**Motor-assisted leg and arm cycle trainer for rental**

**Who and why**
- A rental firm lends trainers to homes and care centres. Users sit in a chair or their own wheelchair.
- Motors must move limp limbs, help weak ones and resist strong ones.
- Units change users often, travel in vans and get rough handling.

**Training**
- Legs: 22 N m at 60 rpm. Arms: 8 N m at 60 rpm. Both directions, one at a time.
- Limp limbs: 15 kg on a pedal, 5 kg on a grip.
- Pedal radius 100 mm or more for most users, 85 mm or less for stiff knees.
- Arm crank height adjustable by at least 130 mm.
- Foot and calf held without tools; the chair must not roll away.
- Touch screen that tilts for the seated user.

**Strength and life**
- Static loads: 1,000 N on one pedal, 400 N down on one grip, 200 N sideways on one calf support.
- No tipping under the grip load.
- 1,500 hours of driven pedalling at 60 rpm.

**Size and handling**
- Put away, feet and wheels fit a floor area of 750 x 550 mm.
- Passes an 800 mm doorway.
- 60 kg at most. One person rolls it, lifting no more than 200 N.

**Safety and surroundings**
- IEC 60601-1.
- 25 mm finger clearance between cranks and body (ISO 13854).
- One control stops all drive, also if its wire breaks. A spasm must stop the motion and ease it back.
- Indoors, wiped with disinfectant between users.

**Interfaces**
- 230 V, 300 W, detachable cord with IEC 60320 connector, CEE 7/7 wall plug.

**Volume**
- 800 a year.

## Design

I start with the torques. A single limp leg of 15 kg on a 110 mm crank needs 15 × 9.81 × 0.11 = 16 N m, and a 5 kg arm on 120 mm needs 6 N m, so 22 and 8 N m leave some reserve. The hard static cases are someone standing on a pedal and someone hauling himself up by a grip. The middle of the sole lies 176 mm from the centre plane, so the first case twists everything between pedal and floor. The second tries to tip the trainer over.

**Driving legs that may drive back**

A strong user must be able to turn the motor, and a spasm must be felt in its current. A single-start worm gives the ratio in one step but resists being driven backward. One belt stage is quiet and reversible, but from a 20 mm motor pulley it would need a wheel of over 600 mm. I use two ribbed belts, 20 to 120 and 45 to 240 mm, about 28:1 on their cord lines. The 24 V, 240 W motor gives 0.9 N m, so 0.9 × 28 × 0.88 = 22 N m. At 60 rpm it turns at 1,680 rpm and is rated for 2,600.

On centres 230 mm apart, the second belt would wrap only 130° of the 45 mm pulley. An idler on its back adds wrap. Its 46 mm slot also slackens the belt for fitting.

The arms need less. A flat 90 W motor with a 7:1 planetary head and a 16 to 48 tooth belt gives 0.45 × 21 × 0.85 = 8 N m, at 1,260 rpm of its 2,000.

The drive runs between two 3 mm laser-cut S355 plates, 41 mm apart and tied by six posts. The crankshaft turns in two 6004 bearings 48 mm apart. With 1,000 N on a pedal, the nearer carries 1,000 × 200 / 48 = 4.2 kN against a rating of 5.0. The right bearing locates the shaft and the left one floats. Both housings are bored in line after welding, because welding would pull them out of line. Crankshaft and pulley go in through a window in the left plate, which a screwed lid closes.

The shaft is weakest at its 12.65 mm square. There 110 N m of bending and 110 N m of torque, with the M8 hole taken off, combine to about 580 MPa. That calls for 42CrMo4, quenched and tempered to 750 MPa or more.

**Pedals that hold a limp leg**

Each crank has pedal holes at 75 and 110 mm. The pedal turns on a case-hardened pin in two needle bearings. Their centres are 18.3 mm apart and the load sits 88.7 mm beyond the inner one, so the outer takes 4.85 kN of its 8.2. The foot shell is moulded PC-ABS and carries no structure. Under it runs a bent S355 carrier, 6.35 mm thick and 96 mm wide: 72 N m on 645 mm³ is 112 MPa.

A padded arm is pushed down on the instep and a sprung pawl holds it at every 8°. Pressing a lever frees it. The calf cuff slides on a 20 x 7.94 mm stem that swings 25° each way. With the cuff fully out, 200 N sideways puts about 225 MPa in the slotted stem, and S355 carries that.

**Reaching the arms without falling over**

The arm crank lies about 440 mm nearer the user than the leg crank. An upright column on the leg housing would leave some 440 mm of overhang. Leaned 32° toward the user, it leaves about 170. A 40 mm square tube slides in a 60 x 50 one, guided by acetal on four sides. Lowered, it dips about 15 mm into the leg housing, which leaves that much more tube guided at the top: 113 mm on the front wall. There, 400 N on a grip puts 400 × 433 / 113 = 1.5 kN on the lower contact and about 58 MPa of front-to-back bending in the inner tube, with its holes taken off. A pin enters one of thirteen holes 15 mm apart, and a 90 N gas spring bears the roughly 11 kg above: 109 N × cos 32° = 92 N.

Now the tipping. I plan on 45 kg, centred close to the crank axis. With the rear feet 193 mm behind that axis and the grip at 582 mm, the front would lift at 441 × 193 / 389 = 219 N. That is too little. A fixed foot with a margin of 1.3 on 400 N would make the base about 770 mm long, over the 750 allowed. So the rear foot slides. A screw in a slot stops it 293 mm behind the axis, on a 746 mm base, and it draws out 50 mm more; a sprung plunger locks it in both places. With the foot's own weight counted, the front lifts at about 430 N at the stop and at about 600 fully out, so nobody has to remember to pull it out.

The longer base makes the front heavier to lift. At the 52 kg I now estimate, a strap close to the nose would take 510 × 322 / 742 = 221 N. So a rigid bow of 26 x 4.76 mm S355 flat stands 100 mm further forward, and a hand round its upright lifts 510 × 322 / 842 = 195 N. Even one of its two arms alone would see no more than 195 × 167 / 98 = 332 MPa, and S355 carries that.

**Making 800 a year**

Frame parts are laser-cut sheet and sawn tube, MIG-welded and painted. The large ABS covers are thermoformed, which asks for draft and generous edges; the leg covers have 3° and a 9 mm edge. Foot shells, column liners and console shells are injection moulded. Pulleys, pins and shafts are turned. I buy motors, belts, bearings, gas spring, knobs, wheels, retracting chair tethers, display, computer and medical power supply.

**Power, braking and cables**

The fused inlet feeds a 24 V, 300 W supply on the tray, and the frame has its own earth stud. Supply and motor sit under separate front covers with two screws each. Resisting 22 N m at 60 rpm absorbs 138 W at the crank. I allow about 100 W of it at the brake resistor, which warms a 0.45 K/W heat sink to 45 K above the air blown through it. A hand-reset cut-out protects it. The cable to arms and screen coils round the gas spring inside the column, so no loop for the height travel hangs outside. The stop key shorts a 5 V line. A short or a broken wire latches both motor bridges off until a new start.

**Assembly and service**

The welded frame gets its rear foot and motor. Step pulley and idler are lowered between the plates, and the crankshaft with its pulley goes in through the lid opening. The belts go on before the lid closes it, and the electrics follow. Next come bands and left cover, then the column, then the right cover. The arm drive and the console are built on the bench and screwed on. Leg cranks, pedals and tethers come last. For a leg belt, the left crank, column plate, cover and lid come off, with the front band and countershaft bolt; the column stays up on its other plate.

**Check against the brief**

- Speed and limb weights: met by calculation, 16 and 6 N m at 60 rpm. Full torque isn't shown: 22 and 8 N m rest on guessed efficiencies of 0.88 and 0.85. Both must be measured at the cranks, and a stronger motor fitted where they fall short. Each motor's own bridge drives it both ways.
- Pedal radius: met, 75 and 110 mm. Arm height: met, 180 × cos 32° = 153 mm.
- Foot, calf and chair: met, with clamp, strap, cuff and two tethers.
- Screen: tilts 0 to 90°. Lying flat it needs about 3.7 N m and the hinge is set for 4; to be tested.
- 1,000 N on a pedal: bearings and shaft hold. The pedal pin isn't shown to: bending alone puts 1,000 × 96.3 / 196 = 490 MPa in its 12.6 mm neck, and tightening and notch must be added to that before release. I estimate about 190 MPa at the pedal boss weld. The left plate's heel on the spine would see 190 too with the cranks 12 mm further in and the rear feet 193 mm behind the axis. The cranks' place adds 7% and the foot, fully out, 21% (435 / 285 × 567 / 717): 190 × 1.07 × 1.21 = 246 MPa. S235 yields at 235, so the drive plates are S355. Both places are to be tested.
- 400 N on a grip: met. At the grip's outermost bend the outer grip bearing sees 400 × 235 / 29.5 = 3.2 kN. A 6002 is rated 2.85, so the grips run in 6202 bearings, rated 3.75, in 42 mm eyes.
- 200 N on a calf support: met in the stem, 225 MPa; its pivot is to be tested.
- Tipping: met even with the foot pushed in to its stop. At 52 kg the front lifts at 510 × 293 / 289 = 517 N, and the centre of mass could lie 66 mm nearer the user before that fell to 400.
- 1,500 hours, or 5.4 million turns: to be tested. My estimate for the boss weld is 8 million.
- Floor area: met, 746 x 478 mm with the foot pushed in to its stop. Doorway: met, 700 mm over the grips.
- Mass: I estimate about 52 kg, above the 45 planned but under 60; to be weighed. Lift at the handle: 195 N with the foot pushed in to its stop; to be weighed, as 54 kg would already take 203 N. With the foot fully out it would take 510 × 372 / 892 = 213 N, a miss. Until the bow stands 70 mm further forward, in thicker flat (510 × 372 / 962 = 197 N), the foot must be pushed in before the trainer is rolled.
- Finger clearance: as drawn, 67 - 41.7 = 25.3 mm at the column plates' bolt heads and 87.5 - 62.0 = 25.5 at the arm hubs. Welding and paint can use that up, so their tolerances must be summed and the cranks set out by whatever is lacking. These two places set the leg cranks 67 mm and the arm hubs 87.5 mm from the centre plane; 12 and 2 mm further in, they would leave only 13 and 23 mm.
- Stop control: the latch that turns the drive off is to be tested; a safe standstill after it is missed, as the crank can coast.
- Spasm response, IEC 60601-1, disinfectant and rough handling in vans: to be tested. The fabric calf and toe straps don't wipe clean and must give way to coated ones, the calf's with a buckle in place of its hook tape.
- Voltage and connectors: met, 230 V, C14 inlet and CEE 7/7 plug. Power: missed at full load, as 300 W is the supply's output and its losses come on top; the controller must cap the draw.

Two hazards stay open. There is no holding brake, so a stopped crank can coast, and a limp leg can sink with it. A relay that drops out when the bridges go off, and whenever power fails, must short each motor through a resistor. The resistor's value and heat are still to be worked out, and it must be tried with 15 kg on one pedal. An empty pedal rolls over and its cuff can jam against floor or base, so the start page asks for the cuff to be taken off before the motor runs with a pedal empty. The controller treats a jammed cuff as a spasm, stopping the motor and easing it back; to be tested with a pedal empty. A prompt can be ignored, so switches at sole and cuff must also keep the leg motor off while an empty pedal still has its cuff on.

The model below doesn't have this relay, its resistors or the switches yet, and I won't release it until they are in.

design.py (build123d, millimetres) builds the pieces and their assembly, and ends with product, the parts list, where each made piece names the folder of its shop programs. Its other words: bodies: what moves as one, the first standing still; joins: how the copies of a body hold; joints: a tree, each at 0 in the pose drawn; stops: copies that meet at the end of a range; couples: gears, screws, belts and cables; springs: their two ends; cables: drawn only; order: each copy with the way it comes from, and how far; show: about six seconds of the product at work; yearly: how many are made in a year; spec: the ratings, loads, sizes and flows of such a product; drives: what moves each axis; tools: tool points with their payload; unit: two parts of one bought reducer or screw. Part 1 of 5:

FILE: design.py
"""Motor-assisted leg and arm cycle trainer with touch console, calf rests and chair tethers."""

import math
from functools import cache

from build123d import *


# Most pieces are drawn as seen from the side: X toward the user, Y up, Z toward the user's left.
LEFT, RIGHT = SIDES = 1, -1
T15, T19, T27, T3, T34, T5, T6, T8, T13 = 1.52, 1.9, 2.66, 3.04, 3.42, 4.76, 6.35, 7.94, 12.7  # stock sheet and plate
PITCH = {3: 0.5, 4: 0.7, 5: 0.8, 6: 1, 8: 1.25, 10: 1.5, 12: 1.75}
CLINCH_HOLE, CLINCH_BODY = {4: 5.4, 5: 6.4}, {4: 7.9, 5: 8.7}  # self-clinching nuts
CLEAR = {3: 3.4, 4: 4.5, 5: 5.5, 6: 6.6, 8: 9, 10: 11}
BEARINGS = {6000: (10, 26, 8), 6001: (12, 28, 8), 6202: (15, 35, 11), 6003: (17, 35, 10), 6004: (20, 42, 12), "HK 2010": (20, 26, 10)}
SEAT = 0.01  # a k5 journal over its nominal size, an M7 bore under it
SQUARE, SQUARE_PLAY = 12.7, 0.05  # crank seat
THICK_WASHER, LOCK_WASHER, WIDE_WASHER, FRICTION_WASHER = (8.4, 21, 4), (8.7, 16.6, 2.5), (6.4, 18, 1.6), (6.4, 17.5, 1.6)
SMALL_WASHER, TOOTHED_WASHER, PLAIN_WASHER, SPACER = (4.3, 9, 0.8), (4.3, 8, 0.5), (8.4, 16, 1.6), (5.3, 10, 5)
HINGE_SPRING = (6.2, 18, 1.75)  # two nested disc springs, as pressed

LEG_TURN, ARM_TURN, SCREEN_TILT = 194, 47, 18
TOES_UP, CALF_RISE, GRIP_TURN = {LEFT: 42, RIGHT: 40}, {LEFT: 26, RIGHT: 48}, {LEFT: 0, RIGHT: 48}

# Base
TRAY_Z, TRAY_HALF, TRAY_LIP, TRAY_MARGIN = 12, 208, 38, 2.6
FLOOR = TRAY_Z + T3
FRONT_X, BACK_X, COVER_DRAFT = -400, -174, 3
FRONT_SCREW_Y, FRONT_SCREW_Z = 105, 28
FRONT_FOOT, FOOT_BAR = (-374, 185), (25, 394, 20)
NOSE, NOSE_R = (-327, 95), 75
CHEEK_END, CHEEK_KNEE, CHEEK_PEAK = (105, 69), (-100, 134), 182.5
SPINE_W, SPINE_H, SPINE_WALL, SPINE_START, TUBE_WALL = 60, 50, 3, -230, 2
REAR, REAR_D, REAR_HALF = (322, 41), 42.4, 208
DRAW_W, DRAW_H, DRAW_WALL, DRAW_X = 50, 40, 3, (-445, -9)
DRAW_OUT, DRAW_PITCH, DRAW_LOCK_X, DRAW_STOP_X = 50, 50, 10, 85  # even pushed in to its stop, the rear foot bears 430 N on a grip
SLEEVE_L, GLIDE_L, SLEEVE_COLLAR, SLEEVE_PLAY = 40, 20, 2, 0.1
SPINE_FOOT = REAR[1] - SPINE_H / 2
SPINE_TOP = SPINE_FOOT + SPINE_H
HANDLE_GAP, HANDLE_T = 116, T5
PLUG_FLANGE, WHEEL_D, WHEEL_W = 3, 75, 24
FOOT_BOSS_D, FOOT_BOSS_Z, REAR_FOOT_Y = 16, 22, 185
REAR_FOOT_X = REAR[0] - (REAR_D + FOOT_BOSS_D) / 2
TETHER_Y, TETHER_Z, TETHER_SPLAY, TETHER_TAB, TETHER_POST = 150, 79, 17, 4, 14
HOOK_AT = (305, -41)
CABLE_WAY, CABLE_WAY_D = (-258, 62), 32

# Leg housing
CRANK, HOUSING_R, BELLY_ANGLE, HEEL_X, HEEL_R = (0, 320), 154, 23, -92, 40
WAIST_AT, WAIST_ANGLE, WAIST_R = 215, 150.5, 60
RIM_Z, RIM_NOTCH_Z, COVER_Z, COVER_T, COVER_TIP_X, COVER_HOLE = 14, 21.5, 29.9, 2.6, -358, 80
DIMPLES, DIMPLE_CIRCLE, DIMPLE_BALL, DIMPLE_DEPTH = 16, 133, 19.05, 1.3
BAND_INSET, BAND_HALF, POST_D = 3, 18, 16
PLATE_IN, PLATE_INSET = 20.6, 6.5
PLATE_OUT = PLATE_IN + T3
RING_R, RING_BORE, RING_BOLT_R, RING_BOLT_ANGLES, RING_BOSS_D = 96, 104, 68, (72, 0, 216), 14
DISC_D, DISC_Z, DISC_T = 100, 32, 3
RING_SEAM, RING_SEAM_ANGLE = 0.8, 36
LID_R, LID_RING, LID_SCREW_R, LID_DOWEL = 123, (113, 136), 129.5, (4, 6)

# Leg drive: two PJ ribbed belts (ISO 9982)
MOTOR, MOTOR_D, MOTOR_L, MOTOR_BOLT_R, MOTOR_SHAFT = (-325, 78), 88, 158, 35, 10
COUNTER, IDLER, ADJUST = (-190, 190), (-142, 252), 3
FAST_BELT, SLOW_BELT = 569, 955  # free lengths; they run stretched by 2.8 and 2.6 per cent, at about 25 N a rib
IDLER_WAY, IDLER_SLOT = -48, (-32, 14)  # from a slack belt to 4.4 per cent of stretch
MOTOR_PULLEY_D, STEP_BIG_D, STEP_SMALL_D, CRANK_PULLEY_D, IDLER_D = 20, 120, 45, 240, 36
RIB_PITCH, RIB_ANGLE, RIB_LAND, RIB_DEPTH, BELT_BACK = 2.34, 40, 0.5, 1.6, 1.7
FAST_RIBS, FAST_Z, SLOW_RIBS, SLOW_Z, PULLEY_HALF = 6, -11.25, 8, 9.25, 19.5
WEB_Z, WEB_T, HUB_D, HUB_HALF, HUB_BOLT_R = -1, 6, 34, 15, 24.5
BEARING_Z, HOUSING_D, HOUSING_COLLAR, HOUSING_Z, HOUSING_LIP, FLOATING_END = 18, 52, 56, (12.5, 31.5), 37, 30.5
FLOAT_FIT, CIRCLIP, CIRCLIP_GROOVE = 0.02, (37, 44.5, 1.75), 1.85  # an H7 bore; DIN 472 for a 42 bore
INDEX_R, INDEX_ANGLE, SENSOR_H, SENSOR_HOLES, MAGNET_SEAT = 92, 250, 17, 12, 6.1
LEG_KEY, ARM_KEY, GEARHEAD_KEY = (6, 6, 25), (5, 5, 14), (3, 3, 16)  # DIN 6885 A

# Cranks and pedals
CRANK_Z, PEDAL_RADII = 67, (75, 110)  # 25 from the column plates' bolt heads, for fingers
CRANK_OUT = CRANK_Z + T13
CRANK_HALF, CRANK_TAIL, CRANK_SLIT, PINCH_X, CRANK_WASHER = 15, 22, 1.6, -13, (24, 4.5)
PEDAL_THREAD, PEDAL_PITCH, PEDAL_RELIEF = 14.29, 1.27, (12.6, 2)  # 9/16-20 to ISO 6695: left-handed on the left
PEDAL_Z = 28  # the pieces of a pedal are drawn from this plane
CRANK_FACE = CRANK_OUT - PEDAL_Z
PEDAL_BEARING, THRUST_T, THRUST_PLAY, PIN_HEAD_D, PIN_HEAD_T, PIN_SUNK = "HK 2010", 2.5, 0.1, 25, 3, 0.5
PEDAL_BOSS_D, PEDAL_BOSS_L, PEDAL_BOSS_Z = 40, 36, CRANK_FACE + 1
CARRIER_IN, CARRIER_T, CARRIER_BEND = 72.9, T6, 14.3
CARRIER_OUT = CARRIER_IN + CARRIER_T
SOLE, SOLE_T, SHELL_WALL, SHELL_DRAFT, SHELL_R = -68, 3.5, 3, 1, 13
TOE_X, HEEL_END, SHELL_IN, SHELL_OUT = -138, 135, 81.3, 216
SOLE_SCREWS = [(x, z) for x in (0, 55) for z in (108, 182)]
PANEL_SCREWS, PANEL_T = [(-22, 22), (22, 22)], 4
SUNK_M4, SUNK_IN_SHEET, LINER_T = 9.2, 9, 6
TOE_STRAP_X, TOE_STRAP_W, TOE_RIVET_Z, TOE_SLOT_Z, WEBBING = -108, 25, 101, 200, 2
HEEL_SLOT_R, HEEL_SLOT_W, HEEL_SLOT_ANGLE, RIM_BEAD = 49, 7, 28, (0.7, 6)
CLAMP_AT, CLAMP_SLOPE, BLOCK_D, BLOCK_L, BLOCK_BACK, BLOCK_SLOT, BLOCK_SCREW_R = (-60, 30), 22, 38, 23, 3.5, 8.4, 14.5
KNUCKLE_Z, KNUCKLE_R, KNUCKLE_NOSE = CARRIER_OUT + 17, 7, 30
RATCHET_R, RATCHET_PITCH, RATCHET_CATCH, RATCHET_TEETH, RATCHET_RELIEF, RATCHET_ROOT = 13, 8, 131, (-12, 4), 0.55, 0.42
PAWL_AT, PAWL_R, PAWL_T, PAWL_TIP, PAWL_TAIL, PAWL_NECK, PAWL_PLAY, PAWL_SQUARE = (9.8, 7), 5.5, 8.4, -4.5, 16, 10, 0.12, 7
PAWL_SPRING_X, PAWL_SPRING_D, PAWL_SPRING_WIRE, PAWL_SPRING_L, PAWL_SPRING_FREE = 13.8, 4.6, 0.7, 9, 11.5
CLAMP_ARM_W, CLAMP_TOP, CLAMP_ROOT, CLAMP_KNEE, CLAMP_DROP = 25, 7, 20, 33, 23
CLAMP_SHUT, CLAMP_OPEN = -32, 100  # the pad locks at every tooth, from 50 over the sole upward
PAD_SHELL_T, PAD_RIB, PAD_T = 2.5, 2.5, 16
PAD_FLAT, PAD_WING, PAD_GROOVES, PAD_GROOVE_PITCH, PAD_GROOVE_DEPTH = 24, (70, 10), 7, 12, 2.5
LEVER_Z, LEVER_L, LEVER_R, LEVER_END_R, LEVER_DIP, LEVER_SWING = CARRIER_IN - 0.7 - T3, 49, 8, 4, 4, 15
CALF_PIVOT, CALF_MID, CALF_SWING, CALF_STOP_R, CALF_STOP_D, CALF_STOP_L = (46, 35), 80, 25, 19, 8, 15
PIVOT_D, PIVOT_HEAD, PIVOT_THREAD, PIVOT_SOCKET, PIVOT_PLAY = 14, (28, 3.5), (10, 13), (5, 4), 0.1
CALF_BUSH_D, CALF_BUSH_L, CALF_BUSH_FLANGE = 17, 3.8, 1.2
STEM_OUT, STEM_T, STEM_W, STEM_BACK, STEM_L, STEM_SLOT, CUFF_TRAVEL = CARRIER_IN - CALF_BUSH_FLANGE, T8, 20, -20, 200, 5.6, (-60, 16)
STEM_Z = STEM_OUT - STEM_T
CALF_KNOB_X, CALF_GUIDE_X, CUFF_X, CUFF_H, CUFF_SCREWS_X = 172, 140, 232, 90, (215, 249)
CUFF_Z, CUFF_T, CUFF_R, CUFF_BEND, CUFF_FRONT, CALF_STRAP_X, CALF_STRAP_W = STEM_OUT + T3, T27, 60, -45, 25, 218, 50
CALF_CIRCLE, STRAP_LAP, HOOK_TAPE_T = (76, -37, 68), (-35, 75), 1.5  # the strap's ends overlap between these angles

# Column: X across it toward the user, Y along it, from the leg crank's axis
LEAN, COLUMN_X, OUTER_W, OUTER_H, INNER_W = 32, -74, 60, 50, 40
OUTER_FOOT, OUTER_MITRE, OUTER_TOP, INNER_FOOT = 137, 30, 400, 253
COLUMN_BOLTS, COLUMN_BOLT_HOLE, KEEPER_SCREW, KEEPER_HOLE = [(-86, 144), (-63, 179)], 8.1, (-63, 156), 10.5
KNOB_Y, KNOB_BLOCK, STOP_Y, NUT_PLATE_TOP = 360, (28, 46, T13), 385, 192
DOWN, UP, INDEX_PITCH, INDEX_D, INDEX_REACH = 135, 45, 15, 8, 2.6  # lowered, the inner column dips into the leg housing; raised, 113 of it stay guided
LINER_L, LINER_W, LINER_PLAY, SHIM_W, SHIM_T, GIB_W = OUTER_TOP - NUT_PLATE_TOP, 40, 0.1, 42, 0.4, 44
GAS_FOOT, GAS_PIN, GAS_PIN_L, GAS_ROD, GAS_TUBE, GAS_EYE, GAS_NECK = 108, 6, 50, (6, 278), (15, 280), (11, 7), 12
TRUNK_D, FOOT_SOCKET, FOOT_SOCKET_SIZE = 7.5, (-58, 78), (31, 16, 12)

# Arm unit: X along its underside, Y square to it
ARM_ORIGIN, ARM_RISE, ARM_CRANK, ARM_MOTOR = (173, 865), 12, (281, 45), (149, 56)
CHASSIS_HALF, SIDE_GAP, SIDE_SCREWS = 54, SPACER[2], [(88, 54), (221, 41)]
SIDE_IN = CHASSIS_HALF + SIDE_GAP
JOGGLE, EAR_Z, HINGE = (104, 126), 40, (108, 148)
HOOD_HALF, HOOD_TOP, HOOD_T, HOOD_R, BARREL_R, BARREL_HALF, ARCH_R = 58.7, 110, 2, 6, 68, 56, 38
ANCHOR_DROP, ANCHOR_HOLE, ANCHOR_HALF = 30, 8, 20.3
HEAD_BOLTS, TRUNK_WAY, TRUNK_WINDOW = [(x, z) for x in (64, 106) for z in (-36, 28)], (91, 11), (32, 14)
BACKBONE_X, BACKBONE_Z, BACKBONE_W, BACKBONE_H = (60, 318), -13, 30, 15
CROSS_TUBE_D, CROSS_TUBE_Z = 44, (-50, 24)
TOOTH_PITCH, SMALL_TEETH, LARGE_TEETH, PITCH_LINE, TOOTH_GAP, TOOTH_DEPTH, TOOTH_TIP_R = 5, 16, 48, 0.57, 3.2, 2.2, 0.5  # HTD 5M
TOOTHED_Z, TOOTHED_W, ARM_BELT_W, BELT_FLANGE_D = 27, 17, 15, 80
BRACKET_Z, GEARHEAD, GEARHEAD_BOLT_R, GEARHEAD_SHAFT, ARM_MOTOR_SIZE = 21, (52, 27), 21, 10, (72, 40)
BRACKET_SCREWS = [(x, 37) for x in (-22, 22)]
ARM_INDEX_R = 29
ARM_HUB_Z, ARM_HUB_D, ARM_HUB_L, ARM_SQUARE_L, LOCK_ANGLE = 87.5, 32, 26, 18, 135  # hub, knob, rod and eye pass 25 from the side plates and their screws, for fingers
ARM_RADIUS, ROD_D, ROD_SEAT_D, ROD_SEAT_R, ROD_Z, ROD_SLANT = 120, 16, 18, 13, ARM_HUB_Z + 14, 7.5
EYE_Z, EYE_D, EYE_L, EYE_RECESS, EYE_BORE, EYE_SEAT_R = 87.5, 42, 46, 5.5, 30, 18.5
GRIP_BEARING, GRIP_FLOAT, GRIP_SHOULDER = 6202, 0.2, (19, 1)
GRIP_Z, GRIP_TUBE, GRIP_FOAM, GRIP_BEND_R, GRIP_HAND = EYE_Z + EYE_L + 5, 22, 32, 36, 42
GRIP_RUNS, GRIP_BENDS = (72, 50, 96), (50, 158)

# Console: X to the user's right, Y up the screen, Z out of it
HINGE_IN_CONSOLE = (-33, 20)
CONSOLE_HALF, CONSOLE_H, CONSOLE_D, CONSOLE_WALL, BACK_HALF, BACK_D, CAP_H = 130, 243, 56, 2.5, 112, 18, 31
WINDOW, WINDOW_Y, KEYS_Y, KEY_X = (212, 159), 137, 37, 76
BACK_SCREWS = [(x, y) for y in (20, 233) for x in (-98, 98)]
DISPLAY, DISPLAY_SCREWS = (236, 174, 10), [(x, WINDOW_Y + y) for y in (-94, 94) for x in (-36, 36)]
COMPUTER_AT, COMPUTER_HOLES = (0, 175), (78, 48)
YOKE_KNOBS_Y, YOKE_SHELF, SCREEN_STOP_R, SCREEN_STOP_ANGLE, SOCKET_Z = (27, 89), -8, 12.5, -63, 31

# Electrics on the tray, seen from above
SUPPLY_AT, SUPPLY_SIZE, SUPPLY_HOLES, EARTH_AT = (-252, -122), (86, 130, 43), (64, 110), (-350, -155)
SINK_AT, SINK_W, SINK_H, FAN_T, FAN_HOLES = (-330, -72), 60, 100, 15, (50, 50)
RESISTOR_SIZE, RESISTOR_HOLES = (47.5, 98, 26), (37, 58)
CUT_OUT_AT, CUT_OUT_SIZE, CUT_OUT_STUD = (-22, 68), (16, 12), 6
VENTS, VENT = [(x, y) for x in (-202, -193) for y in (-170, -120, -70, 95, 150)] + [(x, y) for x in (-335, -325, -315) for y in (95, 150)], (44, 4)
BOARD_AT, BOARD_SIZE, BOARD_HOLES, BOARD_Z = (-231, 122), (84, 150), (74, 140), TRAY_Z + 10
POWER_PLUGS = {"supply": (-34, -50), "leg motor": (-34, -17), "resistor": (-34, 52)}
SIGNAL_PLUGS, TRUNK_PLUG = {"leg index": (10, -68), "leg encoder": (10, 68), "cooler": (-14, 68)}, (-34, 22)
INLET_AT, INLET_SCREWS, INLET_TAB_Y = (-335, 41.5), 40, -209
INLET_CUTOUT, INLET_DEPTH, INLET_WELL, FUSE_DRAWER = (28, 32), 41, -5.5, (25, 10)  # IEC 60320 C14 filter inlet, with a drawer for two 5 x 20 fuses over its well


# ---------------------------------------------------------------- sketch helpers
def polar(r, angle, about=(0, 0)):
    return about[0] + r * math.cos(math.radians(angle)), about[1] + r * math.sin(math.radians(angle))


def tan(angle):
    return math.tan(math.radians(angle))


def heading(a, b):
    return math.degrees(math.atan2(b[1] - a[1], b[0] - a[0]))


def corners_of(at, size):
    return [(at[0] + i * size[0] / 2, at[1] + j * size[1] / 2) for j in (-1, 1) for i in (-1, 1)]


def chained(turns, closed):
    """Arcs (start, middle, end) and sharp corners, with straight lines from each to the next."""
    edges = []
    for i, (start, middle, end) in enumerate(turns):
        if (end - start).length > 1e-6:
            edges.append(Edge.make_three_point_arc(start, middle, end))
        if closed or i < len(turns) - 1:
            edges.append(Edge.make_line(end, turns[(i + 1) % len(turns)][0]))
    return edges


def path(*corners, closed=False):
    """Edges through corners (x, y), rounded where a radius is given: (x, y, radius)."""
    points, turns = [Vector(c[0], c[1]) for c in corners], []
    for i, (corner, p) in enumerate(zip(corners, points)):
        if len(corner) == 2:
            turns.append((p, p, p))
            continue
        a, b = (points[i - 1] - p).normalized(), (points[(i + 1) % len(points)] - p).normalized()
        half = math.acos(a.dot(b)) / 2
        run = corner[2] / math.tan(half)
        turns.append((p + a * run, p + (a + b).normalized() * corner[2] * (1 / math.sin(half) - 1), p + b * run))
    return chained(turns, closed)


def wrap(*circles, closed=True):
    """Edges of a cord laid round circles (x, y, radius): anticlockwise, or clockwise where the radius is negative."""
    ways = [heading(a, b) - math.degrees(math.asin((b[2] - a[2]) / math.dist(a[:2], b[:2]))) for a, b in zip(circles, circles[1:] + circles[:1])]
    turns = []
    for i, (x, y, r) in enumerate(circles):
        sweep = (ways[i] - ways[i - 1]) % 360 - 360 * (r < 0)
        turns.append(tuple(Vector(*polar(r, ways[i - 1] - 90 + sweep * part, (x, y))) for part in (0, 0.5, 1)))
    return chained(turns, closed)


def filled(edges):
    face = Face(Wire(edges))
    return face if face.normal_at().Z > 0 else -face


def outline(*corners):
    return filled(path(*corners, closed=True))


def strip(edges, t):
    """The section of a sheet that lies to the left of these edges, or to their right if t is negative."""
    aside = lambda e, u: e @ u + Vector(0, 0, t).cross(e % u)
    back = [Edge.make_line(aside(e, 0), aside(e, 1)) if e.geom_type == GeomType.LINE else Edge.make_three_point_arc(*(aside(e, u) for u in (0, 0.5, 1))) for e in edges]
    return filled([*edges, Edge.make_line(edges[-1] @ 1, back[-1] @ 1), *back[::-1], Edge.make_line(back[0] @ 0, edges[0] @ 0)])


def section(start, outside, inside=(), edge=0.5):
    """Half the section of a turned piece, from start along Z. Steps are (diameter, up to z); a step may also be a list of points (r, z). Outer corners are chamfered."""
    sides = []
    for steps in (outside, inside or [(0, outside[-1][1])]):
        z, points = start, []
        for step in steps:
            points += step if isinstance(step, list) else [(step[0] / 2, z), (step[0] / 2, step[1])]
            z = points[-1][1]
        sides.append(points)
    ring = [Vector(*p) for p in sides[0] + sides[1][::-1]]
    ring, corners = [p for p, q in zip(ring, ring[1:] + ring[:1]) if (p - q).length > 1e-9], []
    for a, p, b in zip(ring[-1:] + ring, ring, ring[1:] + ring[:1]):
        before, after = (p - a).normalized(), (b - p).normalized()
        if p.X > 0 and before.cross(after).Z > 0.999 and min((p - a).length, (b - p).length) > 2.05 * edge > 0:
            corners += [p - before * edge, p + after * edge]
        elif abs(before.cross(after).Z) > 1e-9:
            corners.append(p)
    return Plane.XZ * outline(*[(p.X, p.Y) for p in corners])


def blind(d, mouth, depth):
    """Points of a blind tapped hole on the axis, from its mouth inward by depth, in rising z."""
    way, core = math.copysign(1, depth), round(d - PITCH[d], 1) / 2
    floor = mouth + depth + way * 3 * PITCH[d]
    return [(d / 2, mouth), (d / 2, mouth + depth), (core, mouth + depth), (core, floor), (0, floor + way * core / tan(59))][:: int(way)]


def grooves(d, middle, ribs):
    """Points of the vee grooves for a ribbed belt."""
    top, depth = (RIB_PITCH - RIB_LAND) / 2, (RIB_PITCH / 2 - RIB_LAND) / tan(RIB_ANGLE / 2)
    flanks = ((0, -top), (depth, -RIB_LAND / 2), (depth, RIB_LAND / 2), (0, top))
    return [(d / 2 - down, middle + (i - (ribs - 1) / 2) * RIB_PITCH + along) for i in range(ribs) for down, along in flanks]


def ribbed(d, start, end, middle, ribs):
    return [(d / 2, start), *grooves(d, middle, ribs), (d / 2, end)]


def end_view(x):
    """A plane across X whose own axes are Z and Y; it faces -X."""
    return Plane((x, 0, 0), x_dir=(0, 0, 1), z_dir=(-1, 0, 0))


def top_view(y):
    """A plane across Y whose own axes are X and Z; it faces -Y."""
    return Plane.XZ.offset(-y)


def turned(*steps, **more):
    with BuildPart() as piece:
        revolve(section(*steps, **more), Axis.Z)
    return piece.part


def mirrored(shape):
    with BuildPart() as piece:
        add(shape)
        mirror(about=Plane.XY, mode=Mode.REPLACE)
    return piece.part


# ---------------------------------------------------------------- frames
SIDE = Rot(90, 0, 0)
LEG = SIDE * Pos(*CRANK)
LEG_SHAFT = LEG * Rot(0, 0, LEG_TURN)
COLUMN = LEG * Rot(0, 0, -LEAN)
ARM = SIDE * Pos(*ARM_ORIGIN) * Rot(0, 0, ARM_RISE)
ARM_SHAFT = ARM * Pos(*ARM_CRANK) * Rot(0, 0, ARM_TURN - ARM_RISE)
GEARMOTOR = ARM * Pos(*ARM_MOTOR)
SCREEN_HINGE = ARM * Pos(*HINGE) * Rot(0, 0, SCREEN_TILT - ARM_RISE)
CONSOLE = SCREEN_HINGE * Rot(0, 90, 0) * Pos(0, -HINGE_IN_CONSOLE[0], -HINGE_IN_CONSOLE[1])
LEG_MOTOR = SIDE * Pos(*MOTOR, -PLATE_OUT) * Rot(0, 0, heading(MOTOR, COUNTER))
HAND = {LEFT: Location(), RIGHT: Rot(0, 180, 0)}
PEDAL = {k: LEG * Pos(*polar(k * PEDAL_RADII[0], LEG_TURN), k * PEDAL_Z) * Rot(0, 0, -TOES_UP[k]) for k in SIDES}
CLAMP = {k: PEDAL[k] * Pos(*CLAMP_AT) * Rot(0, 0, CLAMP_SLOPE) for k in SIDES}
CALF = {k: PEDAL[k] * Pos(*CALF_PIVOT) * Rot(0, 0, TOES_UP[k] + CALF_RISE[k]) for k in SIDES}
GRIP = {k: ARM_SHAFT * Pos(k * ARM_RADIUS, 0) * Rot(0, 0, GRIP_TURN[k] - ARM_TURN) * HAND[k] for k in SIDES}
TETHER = {k: Pos(REAR[0], -k * TETHER_Y, TETHER_Z) * Rot(0, 0, -k * TETHER_SPLAY) for k in SIDES}
OVER, UPWARD, DOWNWARD = Rot(180, 0, 0), Rot(-90, 0, 0), Rot(90, 0, 0)  # where they turn a piece's Z: to -Z, +Y and -Y
TOP_MITRE = LEAN + ARM_RISE
ARM_IN_COLUMN = (COLUMN.inverse() * ARM).position
ARM_FLOOR = ARM_IN_COLUMN.Y + (COLUMN_X - ARM_IN_COLUMN.X) * tan(TOP_MITRE)
INNER_TOP, ANCHOR_Y = ARM_FLOOR - T6 / math.cos(math.radians(TOP_MITRE)), ARM_FLOOR - ANCHOR_DROP


def by_column(x, y):
    """Where a point of the column's frame lies, seen from the side."""
    return polar(x, -LEAN, polar(y, 90 - LEAN, CRANK))


def column_way(r=1):
    """The room that the lowered inner column takes of the leg housing's edge, seen from the side.."""
    front, back = COLUMN_X - INNER_W / 2 - 2, COLUMN_X + INNER_W / 2 + 2
    low = lambda x: INNER_FOOT - DOWN - 1.5 + (x - COLUMN_X) * tan(OUTER_MITRE)
    return outline(*[(*by_column(x, low(x) + up), r) for x, up in ((front, 0), (back, 0), (back, 30), (front, 30))])


def out(frame, k, x=0, y=0, z=0):
    """A place on side k of a frame, facing outward."""
    return frame * Pos(x, y, k * z) * HAND[k]


def inward(frame, k, x=0, y=0, z=0):
    return out(frame, k, x, y, z) * OVER


def across(frame, k, x=0, y=0, z=0):
    """As out(), for a piece whose X must point the same way on both sides."""
    return frame * Pos(x, y, k * z) * (Location() if k == LEFT else OVER)


def flat(frame, k, z, t):
    """The place of a flat piece of thickness t that serves both sides the same way up."""
    return frame * Pos(0, 0, z if k == LEFT else -z - t)


# ---------------------------------------------------------------- covers
def waist_and_nose(inset):
    return (*polar(WAIST_AT, WAIST_ANGLE, CRANK), -WAIST_R - inset), (*NOSE, NOSE_R - inset)


def belly(inset, x):
    """The point at x on the housing's underside."""
    touch = polar(HOUSING_R - inset, BELLY_ANGLE - 90, CRANK)
    return x, touch[1] + (x - touch[0]) * tan(BELLY_ANGLE)


def housing_outline(inset, heel_x, bottom):
    front = NOSE[0] - NOSE_R + inset
    throat = (heel_x + HEEL_R, belly(inset - HEEL_R, heel_x + HEEL_R)[1], -HEEL_R)  # it spreads the pedal load at the heel
    return filled(wrap((front, bottom, 0), (heel_x, bottom, 0), throat, (*CRANK, HOUSING_R - inset), *waist_and_nose(inset)))


def cheek_outline():
    front = NOSE[0] - NOSE_R
    return outline((front, FLOOR), (CHEEK_END[0], FLOOR, 3), (*CHEEK_END, 6), (*CHEEK_KNEE, 1500), (front, CHEEK_PEAK, NOSE_R))


@cache
def leg_cover_form(inset, rim=RIM_Z):
    """The shallow dish that a leg cover is cut from, or the room inside it."""
    with BuildPart() as dish:
        with BuildSketch(Plane.XY.offset(rim)):
            add(filled(wrap((*CRANK, HOUSING_R - inset), *waist_and_nose(inset))))
        extrude(amount=COVER_Z - inset - rim)
        draft(dish.faces().filter_by(lambda f: abs(f.normal_at().Z) < 0.5), Plane.XY.offset(RIM_Z), 3)
        fillet(dish.faces().sort_by(Axis.Z)[-1].edges(), 9 - inset)
    return dish.part


def leg_cover_trim():
    """What the router takes off along the cheek and at the tip."""
    with BuildSketch() as waste:
        add(Pos(0, 0.5) * cheek_outline())
        add(outline((COVER_TIP_X, 0), (COVER_TIP_X, 200), (-450, 200), (-450, 0)))
    return waste.sketch


RING_BOLTS, RING_BOSS_HOLE = [polar(RING_BOLT_R, a) for a in RING_BOLT_ANGLES], RING_BOSS_D + 1
DIMPLE_PLACES = [polar(DIMPLE_CIRCLE, (i + 0.5) * 360 / DIMPLES, CRANK) for i in range(DIMPLES)]


@cache
def make_leg_cover_left():
    with BuildPart() as cover:
        add(leg_cover_form(0))
        add(leg_cover_form(COVER_T), mode=Mode.SUBTRACT)
        extrude(leg_cover_trim(), COVER_Z + 1, dir=(0, 0, 1), mode=Mode.SUBTRACT)
        extrude(column_way(), RIM_NOTCH_Z, dir=(0, 0, 1), mode=Mode.SUBTRACT)
        with Locations((*CRANK, COVER_Z)):
            Hole(COVER_HOLE / 2)
            with Locations(*RING_BOLTS):
                Hole(RING_BOSS_HOLE / 2)
        with Locations(*[(*at, COVER_Z - DIMPLE_DEPTH + DIMPLE_BALL / 2) for at in DIMPLE_PLACES]):
            Sphere(DIMPLE_BALL / 2, rotation=(90, 0, 0), mode=Mode.SUBTRACT)
    return cover.part


@cache
def make_leg_cover_right():
    return mirrored(make_leg_cover_left())


FRONT_COVER_Z, FRONT_COVER_Y, FRONT_COVER_T = (SPINE_W / 2 + T3 + 0.5, 219), 10, 2.3
FRONT_COVER_ROWS = [(20, 168, 70, 42), (230, 141, 80, 38)]  # z, crest height, crest radius, knee height


@cache
def front_cover_form(inset):
    """The hood over motor or supply, falling a little toward its closed end; or the room inside it."""
    lean = lambda y: (y - FRONT_COVER_Y) * tan(COVER_DRAFT)
    with BuildPart() as hood:
        for z, crest, r, knee in FRONT_COVER_ROWS:
            with BuildSketch(Plane.XY.offset(z)):
                feet = (FRONT_X + inset + lean(0), 0, 0), (BACK_X - inset - lean(0), 0, 0)
                add(filled(wrap(*feet, (BACK_X - 24 - lean(knee), knee, 24 - inset), (FRONT_X + r + lean(crest - r), crest - r, r - inset))))
        loft(ruled=True)
        end = Plane((0, FRONT_COVER_Y, FRONT_COVER_Z[1] - inset), z_dir=(0, tan(3), 1))
        split(bisect_by=end, keep=Keep.BOTTOM)
        fillet([e for e in hood.faces().sort_by(Axis.Z)[-1].edges() if e.center().Y > 1], 10 - inset)
    return hood.part


INLET_WINDOW, FRONT_COVER_HOLE, COVER_WASHER = (35, 40), 5, (4, 8.5, 1.5)
FRONT_SCREWS = [Pos(x - way * (FRONT_SCREW_Z - FRONT_COVER_Y) * tan(COVER_DRAFT), FRONT_SCREW_Z) * Rot(0, 0, way * COVER_DRAFT) * Rot(0, way * 90, 0) for x, way in ((FRONT_X, -1), (BACK_X, 1))]


@cache
def front_cover():
    with BuildPart() as cover:
        add(front_cover_form(0))
        add(front_cover_form(FRONT_COVER_T), mode=Mode.SUBTRACT)
        split(bisect_by=Plane.XY.offset(FRONT_COVER_Z[0]))
        split(bisect_by=top_view(FRONT_COVER_Y), keep=Keep.BOTTOM)
        with Locations(*[Pos(0, 0, FRONT_SCREW_Y) * screw for screw in FRONT_SCREWS]):
            Hole(FRONT_COVER_HOLE / 2, 6)
    return cover.part


def inlet_window():
    with BuildSketch(Plane.XY.offset(FRONT_COVER_Z[1])) as window, Locations(INLET_AT):
        RectangleRounded(*INLET_WINDOW, 4)
    return window.sketch


@cache
def make_front_cover_left():
    with BuildPart() as cover:
        add(front_cover())
        extrude(inlet_window(), -10, mode=Mode.SUBTRACT)
    return cover.part


@cache
def make_front_cover_right():
    return mirrored(front_cover())


HOOD_NOSE, HOOD_BROW, HOOD_SHOULDER = (-40, 0, 27), (56, HOOD_TOP, 38), [(147, 64), (338, 32)]
HOOD_GROMMET = (84, -12)


@cache
def arm_cover_form(inset):
    """A faceted body, a barrel round the crank and a raised arch on each side; or the room inside them."""
    low, lean, r = -20, tan(1), HOOD_R
    wide = lambda y: HOOD_HALF - y * lean
    facets = [[(0, 0, wide(0)), (300, 0, wide(0)), (0, 100, wide(100))], [(*HOOD_SHOULDER[0], wide(64)), (*HOOD_SHOULDER[1], wide(32)), (200, HOOD_TOP, 32)], [HOOD_NOSE, (2, 0, wide(0)), HOOD_BROW]]
    with BuildPart() as body:
        extrude(outline((HOOD_NOSE[0] + low * 96 / HOOD_TOP, low), (ARM_CRANK[0] + 5, low), (ARM_CRANK[0], HOOD_TOP), HOOD_BROW[:2]), 70, both=True)
        for a, b, c in ([Vector(x, y, k * z) for x, y, z in points] for points in facets for k in SIDES):
            normal = (b - a).cross(c - a).normalized()
            split(bisect_by=Plane(a, z_dir=normal if normal.Z * a.Z > 0 else -normal), keep=Keep.BOTTOM)
        offset(amount=-r, kind=Kind.INTERSECTION)
        offset(amount=r - inset, kind=Kind.ARC)
    with BuildPart() as hood:
        add(body.part)
        for radius, half, edge in ((BARREL_R, BARREL_HALF, r), (ARCH_R, HOOD_HALF + 0.05, 3.5)):
            spread = radius - inset + (ARM_CRANK[1] - low) * tan(2)
            with BuildPart(mode=Mode.ADD) as barrel:
                extrude(filled(wrap((ARM_CRANK[0] - spread, low, 0), (ARM_CRANK[0] + spread, low, 0), (*ARM_CRANK, radius - inset))), 70, both=True)
                for k in SIDES:
                    split(bisect_by=Plane((0, 0, k * (half - inset)), z_dir=(0, lean, k)), keep=Keep.BOTTOM)
                fillet([e for e in barrel.edges() if abs(e.center().Z) > 40 and e.center().Y > low + 1], edge - inset)
        split(bisect_by=top_view(-5), keep=Keep.BOTTOM)
    return hood.part


SPACER_HOLE, GROMMET_HOLE = 11, 12


def shaft_slot():
    with BuildSketch() as slot, Locations((ARM_CRANK[0], 0)):
        SlotCenterToCenter(2 * ARM_CRANK[1], 24, rotation=90)
    return slot.sketch


@cache
def make_arm_cover():
    with BuildPart() as cover:
        add(arm_cover_form(0))
        add(arm_cover_form(HOOD_T), mode=Mode.SUBTRACT)
        split(bisect_by=top_view(0), keep=Keep.BOTTOM)
        with BuildSketch():
            add(shaft_slot())
            with Locations(*SIDE_SCREWS):
                Circle(SPACER_HOLE / 2)
        extrude(amount=70, both=True, mode=Mode.SUBTRACT)
        with BuildSketch(top_view(HOOD_TOP)), Locations(HOOD_GROMMET):
            Circle(GROMMET_HOLE / 2)
        extrude(amount=5, mode=Mode.SUBTRACT)
    return cover.part


HUMP_HALF, HUMP_WALL, HUMP_CORNERS, HUMP_BOSS = 24, 2.5, [(-48.5, 188), (-15, 196, 90), (18, 188, 9), (70, 120)], 151


def hump_form(inset):
    """The cover behind the column's foot, or the room inside it."""
    with BuildPart() as hump:
        front, *back = HUMP_CORNERS
        extrude(outline((front[0] - 10, 120), *back[::-1], (front[0] - 10, front[1] - 2.4)), HUMP_HALF + 5, both=True)
        for k in SIDES:
            split(bisect_by=Plane((0, 145, k * HUMP_HALF), z_dir=(0, tan(1.5), k)), keep=Keep.BOTTOM)
        fillet([e for e in hump.edges() if abs(e.center().Z) > 15 and e.center().Y > 121 and e.center().X > front[0] - 9], 5)
        if inset:
            offset(amount=-inset)
    return hump.part


@cache
def hump_room():
    with BuildPart() as room:
        add(hump_form(HUMP_WALL))
        with BuildSketch(top_view(HUMP_BOSS)):
            Circle(4.5)
            Circle(2.5, mode=Mode.SUBTRACT)
        extrude(amount=-45, taper=-0.5, mode=Mode.SUBTRACT)
        with BuildSketch():
            Circle(HOUSING_R + 0.4)
        ring = extrude(amount=40, both=True, mode=Mode.PRIVATE)
        add(ring - hump_form(HUMP_WALL))
        with Locations((HUMP_CORNERS[0][0], 0, 0)):
            Box(60, 500, 80, align=(Align.MAX, Align.CENTER, Align.CENTER))
    return room.part


@cache
def make_column_foot_cover():
    with BuildPart() as hump:
        add(hump_form(0))
        add(hump_room(), mode=Mode.SUBTRACT)
    return hump.part


# ---------------------------------------------------------------- welded frame
FRONT_FEET = [(FRONT_FOOT[0], k * FRONT_FOOT[1]) for k in SIDES]
SINK_SCREWS, FAN_SCREWS, RESISTOR_SCREWS = corners_of(SINK_AT, FAN_HOLES), corners_of((0, 0), FAN_HOLES), corners_of((0, 0), RESISTOR_HOLES)
SUPPLY_SCREWS, BOARD_POSTS = corners_of(SUPPLY_AT, SUPPLY_HOLES), corners_of(BOARD_AT, BOARD_HOLES)


@cache
def make_tray():
    """Drawn upright: it carries the electrics and the front feet."""
    front, back, bend = FRONT_X + TRAY_MARGIN, BACK_X - TRAY_MARGIN, 2 * T3
    lean, gap = (TRAY_LIP - TRAY_Z) * tan(COVER_DRAFT), SPINE_W / 2 + T3 + 0.1
    with BuildPart() as tray:
        with BuildSketch(Plane.XZ):
            add(strip(path((front + lean, TRAY_LIP), (front, TRAY_Z, bend), (back, TRAY_Z, bend), (back - lean, TRAY_LIP)), T3))
        extrude(amount=TRAY_HALF, both=True)
        with BuildSketch():
            with Locations((front, 0), (back, 0)):
                Rectangle(16, 2 * gap)
            with Locations((INLET_AT[0], -TRAY_HALF)):
                Rectangle(62, 2 * (TRAY_HALF + INLET_TAB_Y + bend + 2))
        extrude(amount=50, mode=Mode.SUBTRACT)
        with BuildSketch(Plane.YZ.offset(INLET_AT[0])):
            add(strip(path((INLET_TAB_Y, INLET_AT[1] + INLET_CUTOUT[1] / 2 + 7), (INLET_TAB_Y, TRAY_Z, bend), (INLET_TAB_Y + 20, TRAY_Z)), T3))
        extrude(amount=27, both=True)
        with BuildSketch(Plane.XZ.offset(-INLET_TAB_Y)), Locations(INLET_AT):
            RectangleRounded(*INLET_CUTOUT, 2)
            with GridLocations(INLET_SCREWS, 0, 2, 1):
                Circle(3 / 2)
        extrude(amount=-T3, mode=Mode.SUBTRACT)
        with BuildSketch():
            for places, d in ((FRONT_FEET, CLEAR[6]), (SUPPLY_SCREWS + SINK_SCREWS, CLEAR[4]), (BOARD_POSTS, 4.2), ([EARTH_AT], 4)):
                with Locations(*places):
                    Circle(d / 2)
            with Locations(*VENTS):
                SlotOverall(*VENT, rotation=90)
            with Locations(SINK_AT):  # the heat sink's outlet
                RegularPolygon(SINK_W / 2 - 2.5, 8, major_radius=False, rotation=22.5)
        extrude(amount=FLOOR + 1, mode=Mode.SUBTRACT)
        with Locations(*[SIDE * Pos(0, 0, k * FRONT_SCREW_Y) * screw for screw in FRONT_SCREWS for k in SIDES]):
            Hole(CLINCH_HOLE[4] / 2, 8)
    return tray.part


@cache
def make_foot_bar():
    """Welded across the tray and through cheeks and drive plates, it carries the front feet.."""
    with BuildPart() as bar:
        Box(*FOOT_BAR, align=(Align.CENTER, Align.CENTER, Align.MIN))
        with GridLocations(0, 2 * FRONT_FOOT[1], 1, 2):
            Hole(6 / 2)
    return bar.part


def foot_bar_notch():
    left, right, top = FRONT_FOOT[0] - FOOT_BAR[0] / 2 - 0.2, FRONT_FOOT[0] + FOOT_BAR[0] / 2 + 0.2, FLOOR + FOOT_BAR[2] + 0.1
    return outline((left, 0), (right, 0), (right, top), (left, top))


@cache
def make_cheek():
    with BuildPart() as cheek:
        with BuildSketch():
            add(cheek_outline())
            add(foot_bar_notch(), mode=Mode.SUBTRACT)
            with Locations(MOTOR):
                Circle(MOTOR_D / 2 + ADJUST + 1, mode=Mode.SUBTRACT)
            with Locations(CABLE_WAY):
                Circle(CABLE_WAY_D / 2, mode=Mode.SUBTRACT)
            with Locations(Pos(POSTS[0].position)):  # lets a post screw through
                Circle(11 / 2, mode=Mode.SUBTRACT)
        extrude(amount=T3)
    return cheek.part


MOTOR_ANGLE = heading(MOTOR, COUNTER)
MOTOR_BOLTS = [polar(MOTOR_BOLT_R, MOTOR_ANGLE + 90 * i, MOTOR) for i in range(4)]
INDEX_SENSOR = LEG * Pos(*polar(INDEX_R, INDEX_ANGLE), -PLATE_IN)
INDEX_SCREWS = [(x + i * SENSOR_HOLES / 2, y) for x, y in [polar(INDEX_R, INDEX_ANGLE, CRANK)] for i in (-1, 1)]
SOCKET_SCREWS = [by_column(FOOT_SOCKET[0] + i * SENSOR_HOLES / 2, FOOT_SOCKET[1]) for i in (-1, 1)]


def crank_holes():
    """For a bearing housing and the ring bosses."""
    with BuildSketch() as holes:
        for places, d in (([(0, 0)], HOUSING_D + 0.2), (RING_BOLTS, RING_BOSS_D + 0.2)):
            with Locations(*places):
                Circle(d / 2)
    return holes.sketch


LID_SCREWS, LID_DOWELS = [polar(LID_SCREW_R, 60 * i) for i in range(6)], [polar(LID_SCREW_R, 30 + 180 * i) for i in range(2)]


@cache
def make_drive_lid():
    """Pilots in the left drive plate's window, through which crankshaft, pulley and belt go in.."""
    with BuildPart() as lid:
        with BuildSketch():
            Circle(LID_R - 0.15)
            add(crank_holes(), mode=Mode.SUBTRACT)
        extrude(amount=T3)
    return lid.part


@cache
def make_lid_ring():
    """Welded on the lid as its flange."""
    with BuildPart() as flange:
        with BuildSketch():
            Circle(LID_RING[1])
            Circle(LID_RING[0], mode=Mode.SUBTRACT)
        extrude(amount=T3)
        with Locations(*[(*at, T3) for at in LID_SCREWS]):
            CounterSinkHole(CLEAR[4] / 2, SUNK_IN_SHEET / 2, T3 + 1, 90)
        with Locations(*LID_DOWELS):
            Hole(LID_DOWEL[0] / 2)
    return flange.part


def drive_plate(k):
    """One of the two plates that the leg drive runs between."""
    with BuildPart() as plate:
        with BuildSketch():
            add(housing_outline(PLATE_INSET, HEEL_X, FLOOR))
            add(outline((SPINE_START - 0.5, 0), (0, 0), (0, SPINE_TOP), (SPINE_START - 0.5, SPINE_TOP)), mode=Mode.SUBTRACT)
            add(foot_bar_notch(), mode=Mode.SUBTRACT)
            add(column_way(), mode=Mode.SUBTRACT)
            with Locations(by_column(COLUMN_X, GAS_FOOT)):
                Circle(GAS_PIN_HOLE / 2, mode=Mode.SUBTRACT)
            with Locations(*[Pos(post.position) for post in POSTS]):
                Circle(CLEAR[5] / 2, mode=Mode.SUBTRACT)
            with Locations(COUNTER):
                Circle((CLEAR[5] if k == LEFT else CLINCH_HOLE[5]) / 2, mode=Mode.SUBTRACT)
            with Locations(polar(sum(IDLER_SLOT) / 2, IDLER_WAY, IDLER)):
                SlotCenterToCenter(IDLER_SLOT[1] - IDLER_SLOT[0], CLEAR[6], rotation=IDLER_WAY, mode=Mode.SUBTRACT)
            with Locations(CABLE_WAY):
                Circle(CABLE_WAY_D / 2, mode=Mode.SUBTRACT)
            if k == LEFT:
                with Locations(MOTOR):
                    Circle(MOTOR_D / 2, mode=Mode.SUBTRACT)
                with Locations(CRANK):
                    Circle(LID_R, mode=Mode.SUBTRACT)
                    with Locations(*LID_SCREWS):
                        Circle(CLINCH_HOLE[4] / 2, mode=Mode.SUBTRACT)
                    with Locations(*LID_DOWELS):
                        Circle(LID_DOWEL[0] / 2, mode=Mode.SUBTRACT)
            else:
                add(Pos(*CRANK) * crank_holes(), mode=Mode.SUBTRACT)
                with Locations(MOTOR):
                    SlotCenterToCenter(2 * ADJUST, 26, rotation=MOTOR_ANGLE, mode=Mode.SUBTRACT)
                with Locations(*MOTOR_BOLTS):
                    SlotCenterToCenter(2 * ADJUST, CLEAR[5], rotation=MOTOR_ANGLE, mode=Mode.SUBTRACT)
                with Locations(*INDEX_SCREWS, *SOCKET_SCREWS):
                    Circle(CLEAR[3] / 2, mode=Mode.SUBTRACT)
        extrude(amount=T3)
    return plate.part


@cache
def make_drive_plate_left():
    return drive_plate(LEFT)


@cache
def make_drive_plate_right():
    return drive_plate(RIGHT)


def box_tube(w, h, wall):
    with BuildSketch() as tube:
        RectangleRounded(w, h, 2 * wall)
        RectangleRounded(w - 2 * wall, h - 2 * wall, wall, mode=Mode.SUBTRACT)
    return tube.sketch


BULKHEAD_H = 54


@cache
def make_bulkhead():
    """Stands on the spine between the drive plates and keeps fingers from the belts.."""
    with BuildPart() as plate:
        Box(BULKHEAD_H, 2 * PLATE_IN, T3, align=(Align.MIN, Align.CENTER, Align.MIN))
    return plate.part


@cache
def make_spine():
    """The draw tube slides in it on a sleeve and a glide; a plunger from above locks it, a screw from below ends its travel."""
    with BuildPart() as spine:
        extrude(end_view(CHEEK_END[0]) * box_tube(SPINE_W, SPINE_H, SPINE_WALL), CHEEK_END[0] - SPINE_START)
        for x, wall, d in ((DRAW_LOCK_X, UPWARD, KNOB_HOLE), (DRAW_STOP_X, DOWNWARD, CLINCH_HOLE[5])):
            with Locations(Pos(x, 0) * wall * Pos(0, 0, SPINE_H / 2)):
                Hole(d / 2, SPINE_WALL + 1)
    return spine.part


DRAW_HOLES = [DRAW_LOCK_X - REAR[0] - DRAW_PITCH * i for i in range(DRAW_OUT // DRAW_PITCH + 1)]


def draw_slot():
    with BuildSketch(top_view(-DRAW_H / 2)) as slot, Locations((DRAW_STOP_X - REAR[0] - DRAW_OUT / 2, 0)):
        SlotOverall(DRAW_OUT + 5.2, CLEAR[5])
    return slot.sketch


@cache
def make_draw_tube():
    """Its origin lies on the rear tube's axis."""
    with BuildPart() as tube:
        extrude(end_view(DRAW_X[1]) * box_tube(DRAW_W, DRAW_H, DRAW_WALL), DRAW_X[1] - DRAW_X[0])
        Hole(REAR_D / 2)
        extrude(draw_slot(), DRAW_WALL + 1, dir=(0, 1, 0), mode=Mode.SUBTRACT)
        with Locations(*[Pos(x, DRAW_H / 2) * UPWARD for x in DRAW_HOLES]):
            Hole(INDEX_HOLE / 2, DRAW_WALL + 1)
    return tube.part


@cache
def make_rear_tube():
    with BuildPart() as tube:
        Cylinder(REAR_D / 2, 2 * REAR_HALF)
        Hole(REAR_D / 2 - TUBE_WALL)
        with Locations(top_view(0)), GridLocations(0, 2 * TETHER_Y, 1, 2):
            Hole(TETHER_POST / 2)
    return tube.part


@cache
def make_tether_post():
    """Welded through the rear tube."""
    length = TETHER_Z - REAR[1] + REAR_D / 2 - 1
    return turned(0, [(TETHER_POST - 0.1, length)], [blind(8, 0, 15), (0, length)])


@cache
def make_tube_plug():
    return turned(-12, [(REAR_D - 2 * TUBE_WALL - 0.4, 0), (REAR_D - 2, PLUG_FLANGE)], [(6, PLUG_FLANGE)])


@cache
def make_foot_boss():
    return turned(0, [(FOOT_BOSS_D, 28)], [(6, 28)])


def post_section():
    return section(-PLATE_IN, [(POST_D, PLATE_IN)], [blind(5, -PLATE_IN, 9), blind(5, PLATE_IN, -9)])


@cache
def make_post():
    """Ties the drive plates."""
    with BuildPart() as post:
        revolve(post_section(), Axis.Z)
        with Locations(end_view(0)):
            Hole(4 / 2)
    return post.part


@cache
def make_ring_boss():
    """Takes a column plate's bolt, and stands the leg cover off the drive plate.."""
    return turned(PLATE_IN, [(RING_BOSS_D, PLATE_OUT), (20, COVER_Z - COVER_T), (RING_BOSS_D, OUTER_W / 2)], [(8, OUTER_W / 2)], edge=0.3)

def on_band(inset):
    """Places along the housing's edge, facing outward: handle bottom, handle top, before the column, under its foot cover, back, underside."""
    slope = heading(*[(p.X, p.Y) for line in wrap(*waist_and_nose(inset), closed=False)[1:2] for p in (line @ 1, line @ 0)])
    spots = [((NOSE[0] - NOSE_R + inset, 46), 180), (polar(49, slope, polar(NOSE_R - inset, slope + 90, NOSE)), slope + 90)]
    spots += [(polar(HOUSING_R - inset, a, CRANK), a) for a in (107, 44, -22)]
    spots += [(polar(-150, BELLY_ANGLE, polar(HOUSING_R - inset, BELLY_ANGLE - 90, CRANK)), BELLY_ANGLE - 90)]
    return [Pos(*at) * Rot(0, 0, facing) for at, facing in spots]


POSTS, BAND_SCREWS = on_band(BAND_INSET + T15 + POST_D / 2), [place * Rot(0, 90, 0) for place in on_band(BAND_INSET)]
HUMP_SCREW = Pos(*CRANK) * Rot(0, 0, 90 - LEAN) * Pos(HOUSING_R - BAND_INSET - T15, 0) * Rot(0, -90, 0)


def band_end(angle, way):
    """A short straight that leaves the housing's circle at this angle."""
    return *polar(4, angle + 90 * way, polar(HOUSING_R - BAND_INSET, angle, CRANK)), 0


@cache
def make_front_band():
    with BuildPart() as band:
        edges = wrap(band_end(100, -1), (*CRANK, HOUSING_R - BAND_INSET), *waist_and_nose(BAND_INSET), (NOSE[0] - NOSE_R + BAND_INSET, FLOOR + 1, 0), closed=False)
        extrude(strip(edges, T15), BAND_HALF, both=True)
        with Locations(*BAND_SCREWS[:3]):
            Hole(CLEAR[4] / 2, 4)
    return band.part


@cache
def make_rear_band():
    with BuildPart() as band:
        edges = wrap((*belly(BAND_INSET, HEEL_X + 4), 0), (*CRANK, HOUSING_R - BAND_INSET), band_end(69, 1), closed=False)
        extrude(strip(edges, T15), BAND_HALF, both=True)
        with Locations(*BAND_SCREWS[4:], HUMP_SCREW):
            Hole(CLEAR[4] / 2, 4)
    return band.part


@cache
def make_carry_handle():
    """A rigid bow: a hand round its upright lifts the front, and the trainer rolls on its wheels."""
    low, high = [place.position for place in on_band(BAND_INSET)[:2]]
    slope = on_band(0)[1].orientation.Z - 90
    front, foot = NOSE[0] - NOSE_R - HANDLE_GAP, polar(-14, slope, (high.X, high.Y))
    corners = [(low.X, low.Y - 10), (low.X, low.Y + 18, 2 * HANDLE_T), (front, low.Y + 18, 12), (front, foot[1], 12), (*foot, 2 * HANDLE_T), polar(12, slope, (high.X, high.Y))]
    with BuildPart() as handle:
        extrude(strip(path(*corners), HANDLE_T), RIM_Z - 1, both=True)
        with Locations(*BAND_SCREWS[:2]):
            Hole(CLEAR[4] / 2, 6)
    return handle.part


# ---------------------------------------------------------------- leg drive
def keyway(key, d):
    """The slot for a key in a shaft of diameter d, on its +X side, centred on z = 0."""
    return Plane((d / 2 - key[1] * 0.6, 0, 0), x_dir=(0, 0, 1), z_dir=(1, 0, 0)) * key_outline(key)


def key_outline(key):
    with BuildSketch() as slot:
        SlotOverall(key[2], key[0])
    return slot.sketch


def hub_keyway(key, d):
    top = d / 2 + key[1] * 0.4 + 0.3
    return outline((0, -key[0] / 2), (top, -key[0] / 2), (top, key[0] / 2), (0, key[0] / 2))


def flats(turn=0):
    """What is milled off a shaft's end to leave the crank seat."""
    with BuildSketch() as waste:
        Circle(12)
        Rectangle(SQUARE - SQUARE_PLAY, SQUARE - SQUARE_PLAY, rotation=turn, mode=Mode.SUBTRACT)
    return waste.sketch


def crankshaft_section():
    d, seat, shoulder, end = 20, BEARING_Z + BEARINGS[6004][2], CRANK_Z - 0.5, CRANK_OUT - 0.5
    outside = [(17, -shoulder), (d - 0.04, -seat), (d + SEAT, seat), (d - 0.04, shoulder), (17, end)]
    return section(-end, outside, [blind(8, -end, 20), blind(8, end, -20)])


@cache
def make_crankshaft():
    with BuildPart() as shaft:
        revolve(crankshaft_section(), Axis.Z)
        for k in SIDES:
            extrude(Pos(0, 0, k * (CRANK_Z - 0.5)) * flats(), T13, dir=(0, 0, k), mode=Mode.SUBTRACT)
        extrude(keyway(LEG_KEY, 20), 6, dir=(1, 0, 0), mode=Mode.SUBTRACT)
    return shaft.part


HUB_BOLTS = [polar(HUB_BOLT_R, 45 + 90 * i) for i in range(4)]


@cache
def make_pulley_hub():
    with BuildPart() as hub:
        revolve(section(-HUB_HALF, [(HUB_D, WEB_Z - 7), (62, WEB_Z), (HUB_D - 0.04, HUB_HALF)], [(20.04, HUB_HALF)]), Axis.Z)
        extrude(hub_keyway(LEG_KEY, 20), HUB_HALF, both=True, mode=Mode.SUBTRACT)
        with Locations(*HUB_BOLTS):
            Hole(6 / 2)
    return hub.part


def crank_pulley_section():
    return section(WEB_Z, [ribbed(CRANK_PULLEY_D, WEB_Z, PULLEY_HALF, SLOW_Z, SLOW_RIBS)], [(HUB_D, WEB_Z + WEB_T), (CRANK_PULLEY_D - 16, PULLEY_HALF)])


@cache
def make_crank_pulley():
    with BuildPart() as pulley:
        revolve(crank_pulley_section(), Axis.Z)
        with Locations(*HUB_BOLTS):
            Hole(CLEAR[6] / 2)
        with Locations((INDEX_R, 0, WEB_Z)):
            Hole(MAGNET_SEAT / 2, 3)
    return pulley.part


# The two housings are welded into the right drive plate and the lid, and then bored in line, with the posts in and the lid dowelled.
HOUSING_OUTSIDE = [(HOUSING_D, PLATE_OUT), (HOUSING_COLLAR, HOUSING_Z[1])]


def housing_section():
    _, outer, wide = BEARINGS[6004]
    return section(HOUSING_Z[0], HOUSING_OUTSIDE, [(outer - SEAT, BEARING_Z + wide), (HOUSING_LIP, HOUSING_Z[1])], edge=0.3)


@cache
def make_bearing_housing():
    """Holds the right bearing between its lip and a circlip: this one alone locates the crankshaft."""
    with BuildPart() as housing:
        revolve(housing_section(), Axis.Z)
        with Locations((0, 0, BEARING_Z)):
            Cylinder(CIRCLIP[1] / 2, CIRCLIP_GROOVE, align=UNDER_FACE, mode=Mode.SUBTRACT)
    return housing.part


@cache
def make_floating_housing():
    """The left bearing's outer ring slides in its plain bore, whatever the frame's width."""
    return turned(HOUSING_Z[0], [HOUSING_OUTSIDE[0], (HOUSING_COLLAR, FLOATING_END)], [(BEARINGS[6004][1] + FLOAT_FIT, FLOATING_END)], edge=0.3)


@cache
def make_hub_spacer():
    return turned(HUB_HALF, [(26, BEARING_Z)], [(20.2, BEARING_Z)], edge=0)


@cache
def make_crank_collar():
    return turned(BEARING_Z + BEARINGS[6004][2], [(26, DISC_Z + DISC_T), (30, CRANK_Z)], [(20.1, CRANK_Z)], edge=0.3)


@cache
def make_crank_disc():
    with BuildPart() as disc:
        with BuildSketch():
            Circle(DISC_D / 2)
            Circle(26.1 / 2, mode=Mode.SUBTRACT)
        extrude(amount=DISC_T)
    return disc.part


STEP_SHOULDER, IDLER_HALF, IDLER_SHOULDER = 10.5, 10.25, 1.75


@cache
def make_step_pulley():
    outer = BEARINGS[6001][1] - SEAT
    outside = [ribbed(STEP_BIG_D, -PULLEY_HALF, WEB_Z - 2, FAST_Z, FAST_RIBS), ribbed(STEP_SMALL_D, WEB_Z - 2, PULLEY_HALF, SLOW_Z, SLOW_RIBS)]
    return turned(-PULLEY_HALF, outside, [(outer, -STEP_SHOULDER), (23, STEP_SHOULDER), (outer, PULLEY_HALF)])


def countershaft_section():
    d = BEARINGS[6001][0] + SEAT
    return section(-PLATE_IN, [(d, -STEP_SHOULDER), (16, STEP_SHOULDER), (d, PLATE_IN)])


@cache
def make_countershaft():
    """A sleeve on one bolt, which is drawn from the left."""
    with BuildPart() as shaft:
        revolve(countershaft_section(), Axis.Z)
        Hole(CLEAR[5] / 2)
    return shaft.part


@cache
def make_idler():
    outer = BEARINGS[6000][1] - SEAT
    return turned(-IDLER_HALF, [(IDLER_D, IDLER_HALF)], [(outer, -IDLER_SHOULDER), (21, IDLER_SHOULDER), (outer, IDLER_HALF)])


@cache
def make_idler_axle():
    d = BEARINGS[6000][0] + SEAT
    outside = [(d - 0.04, SLOW_Z - IDLER_HALF), (d, SLOW_Z - IDLER_SHOULDER), (14, SLOW_Z + IDLER_SHOULDER), (d, PLATE_IN)]
    return turned(-PLATE_IN, outside, [blind(6, -PLATE_IN, 11), blind(6, PLATE_IN, -11)])


MOTOR_PULLEY_END, MOTOR_SET_SCREW = 6, 2
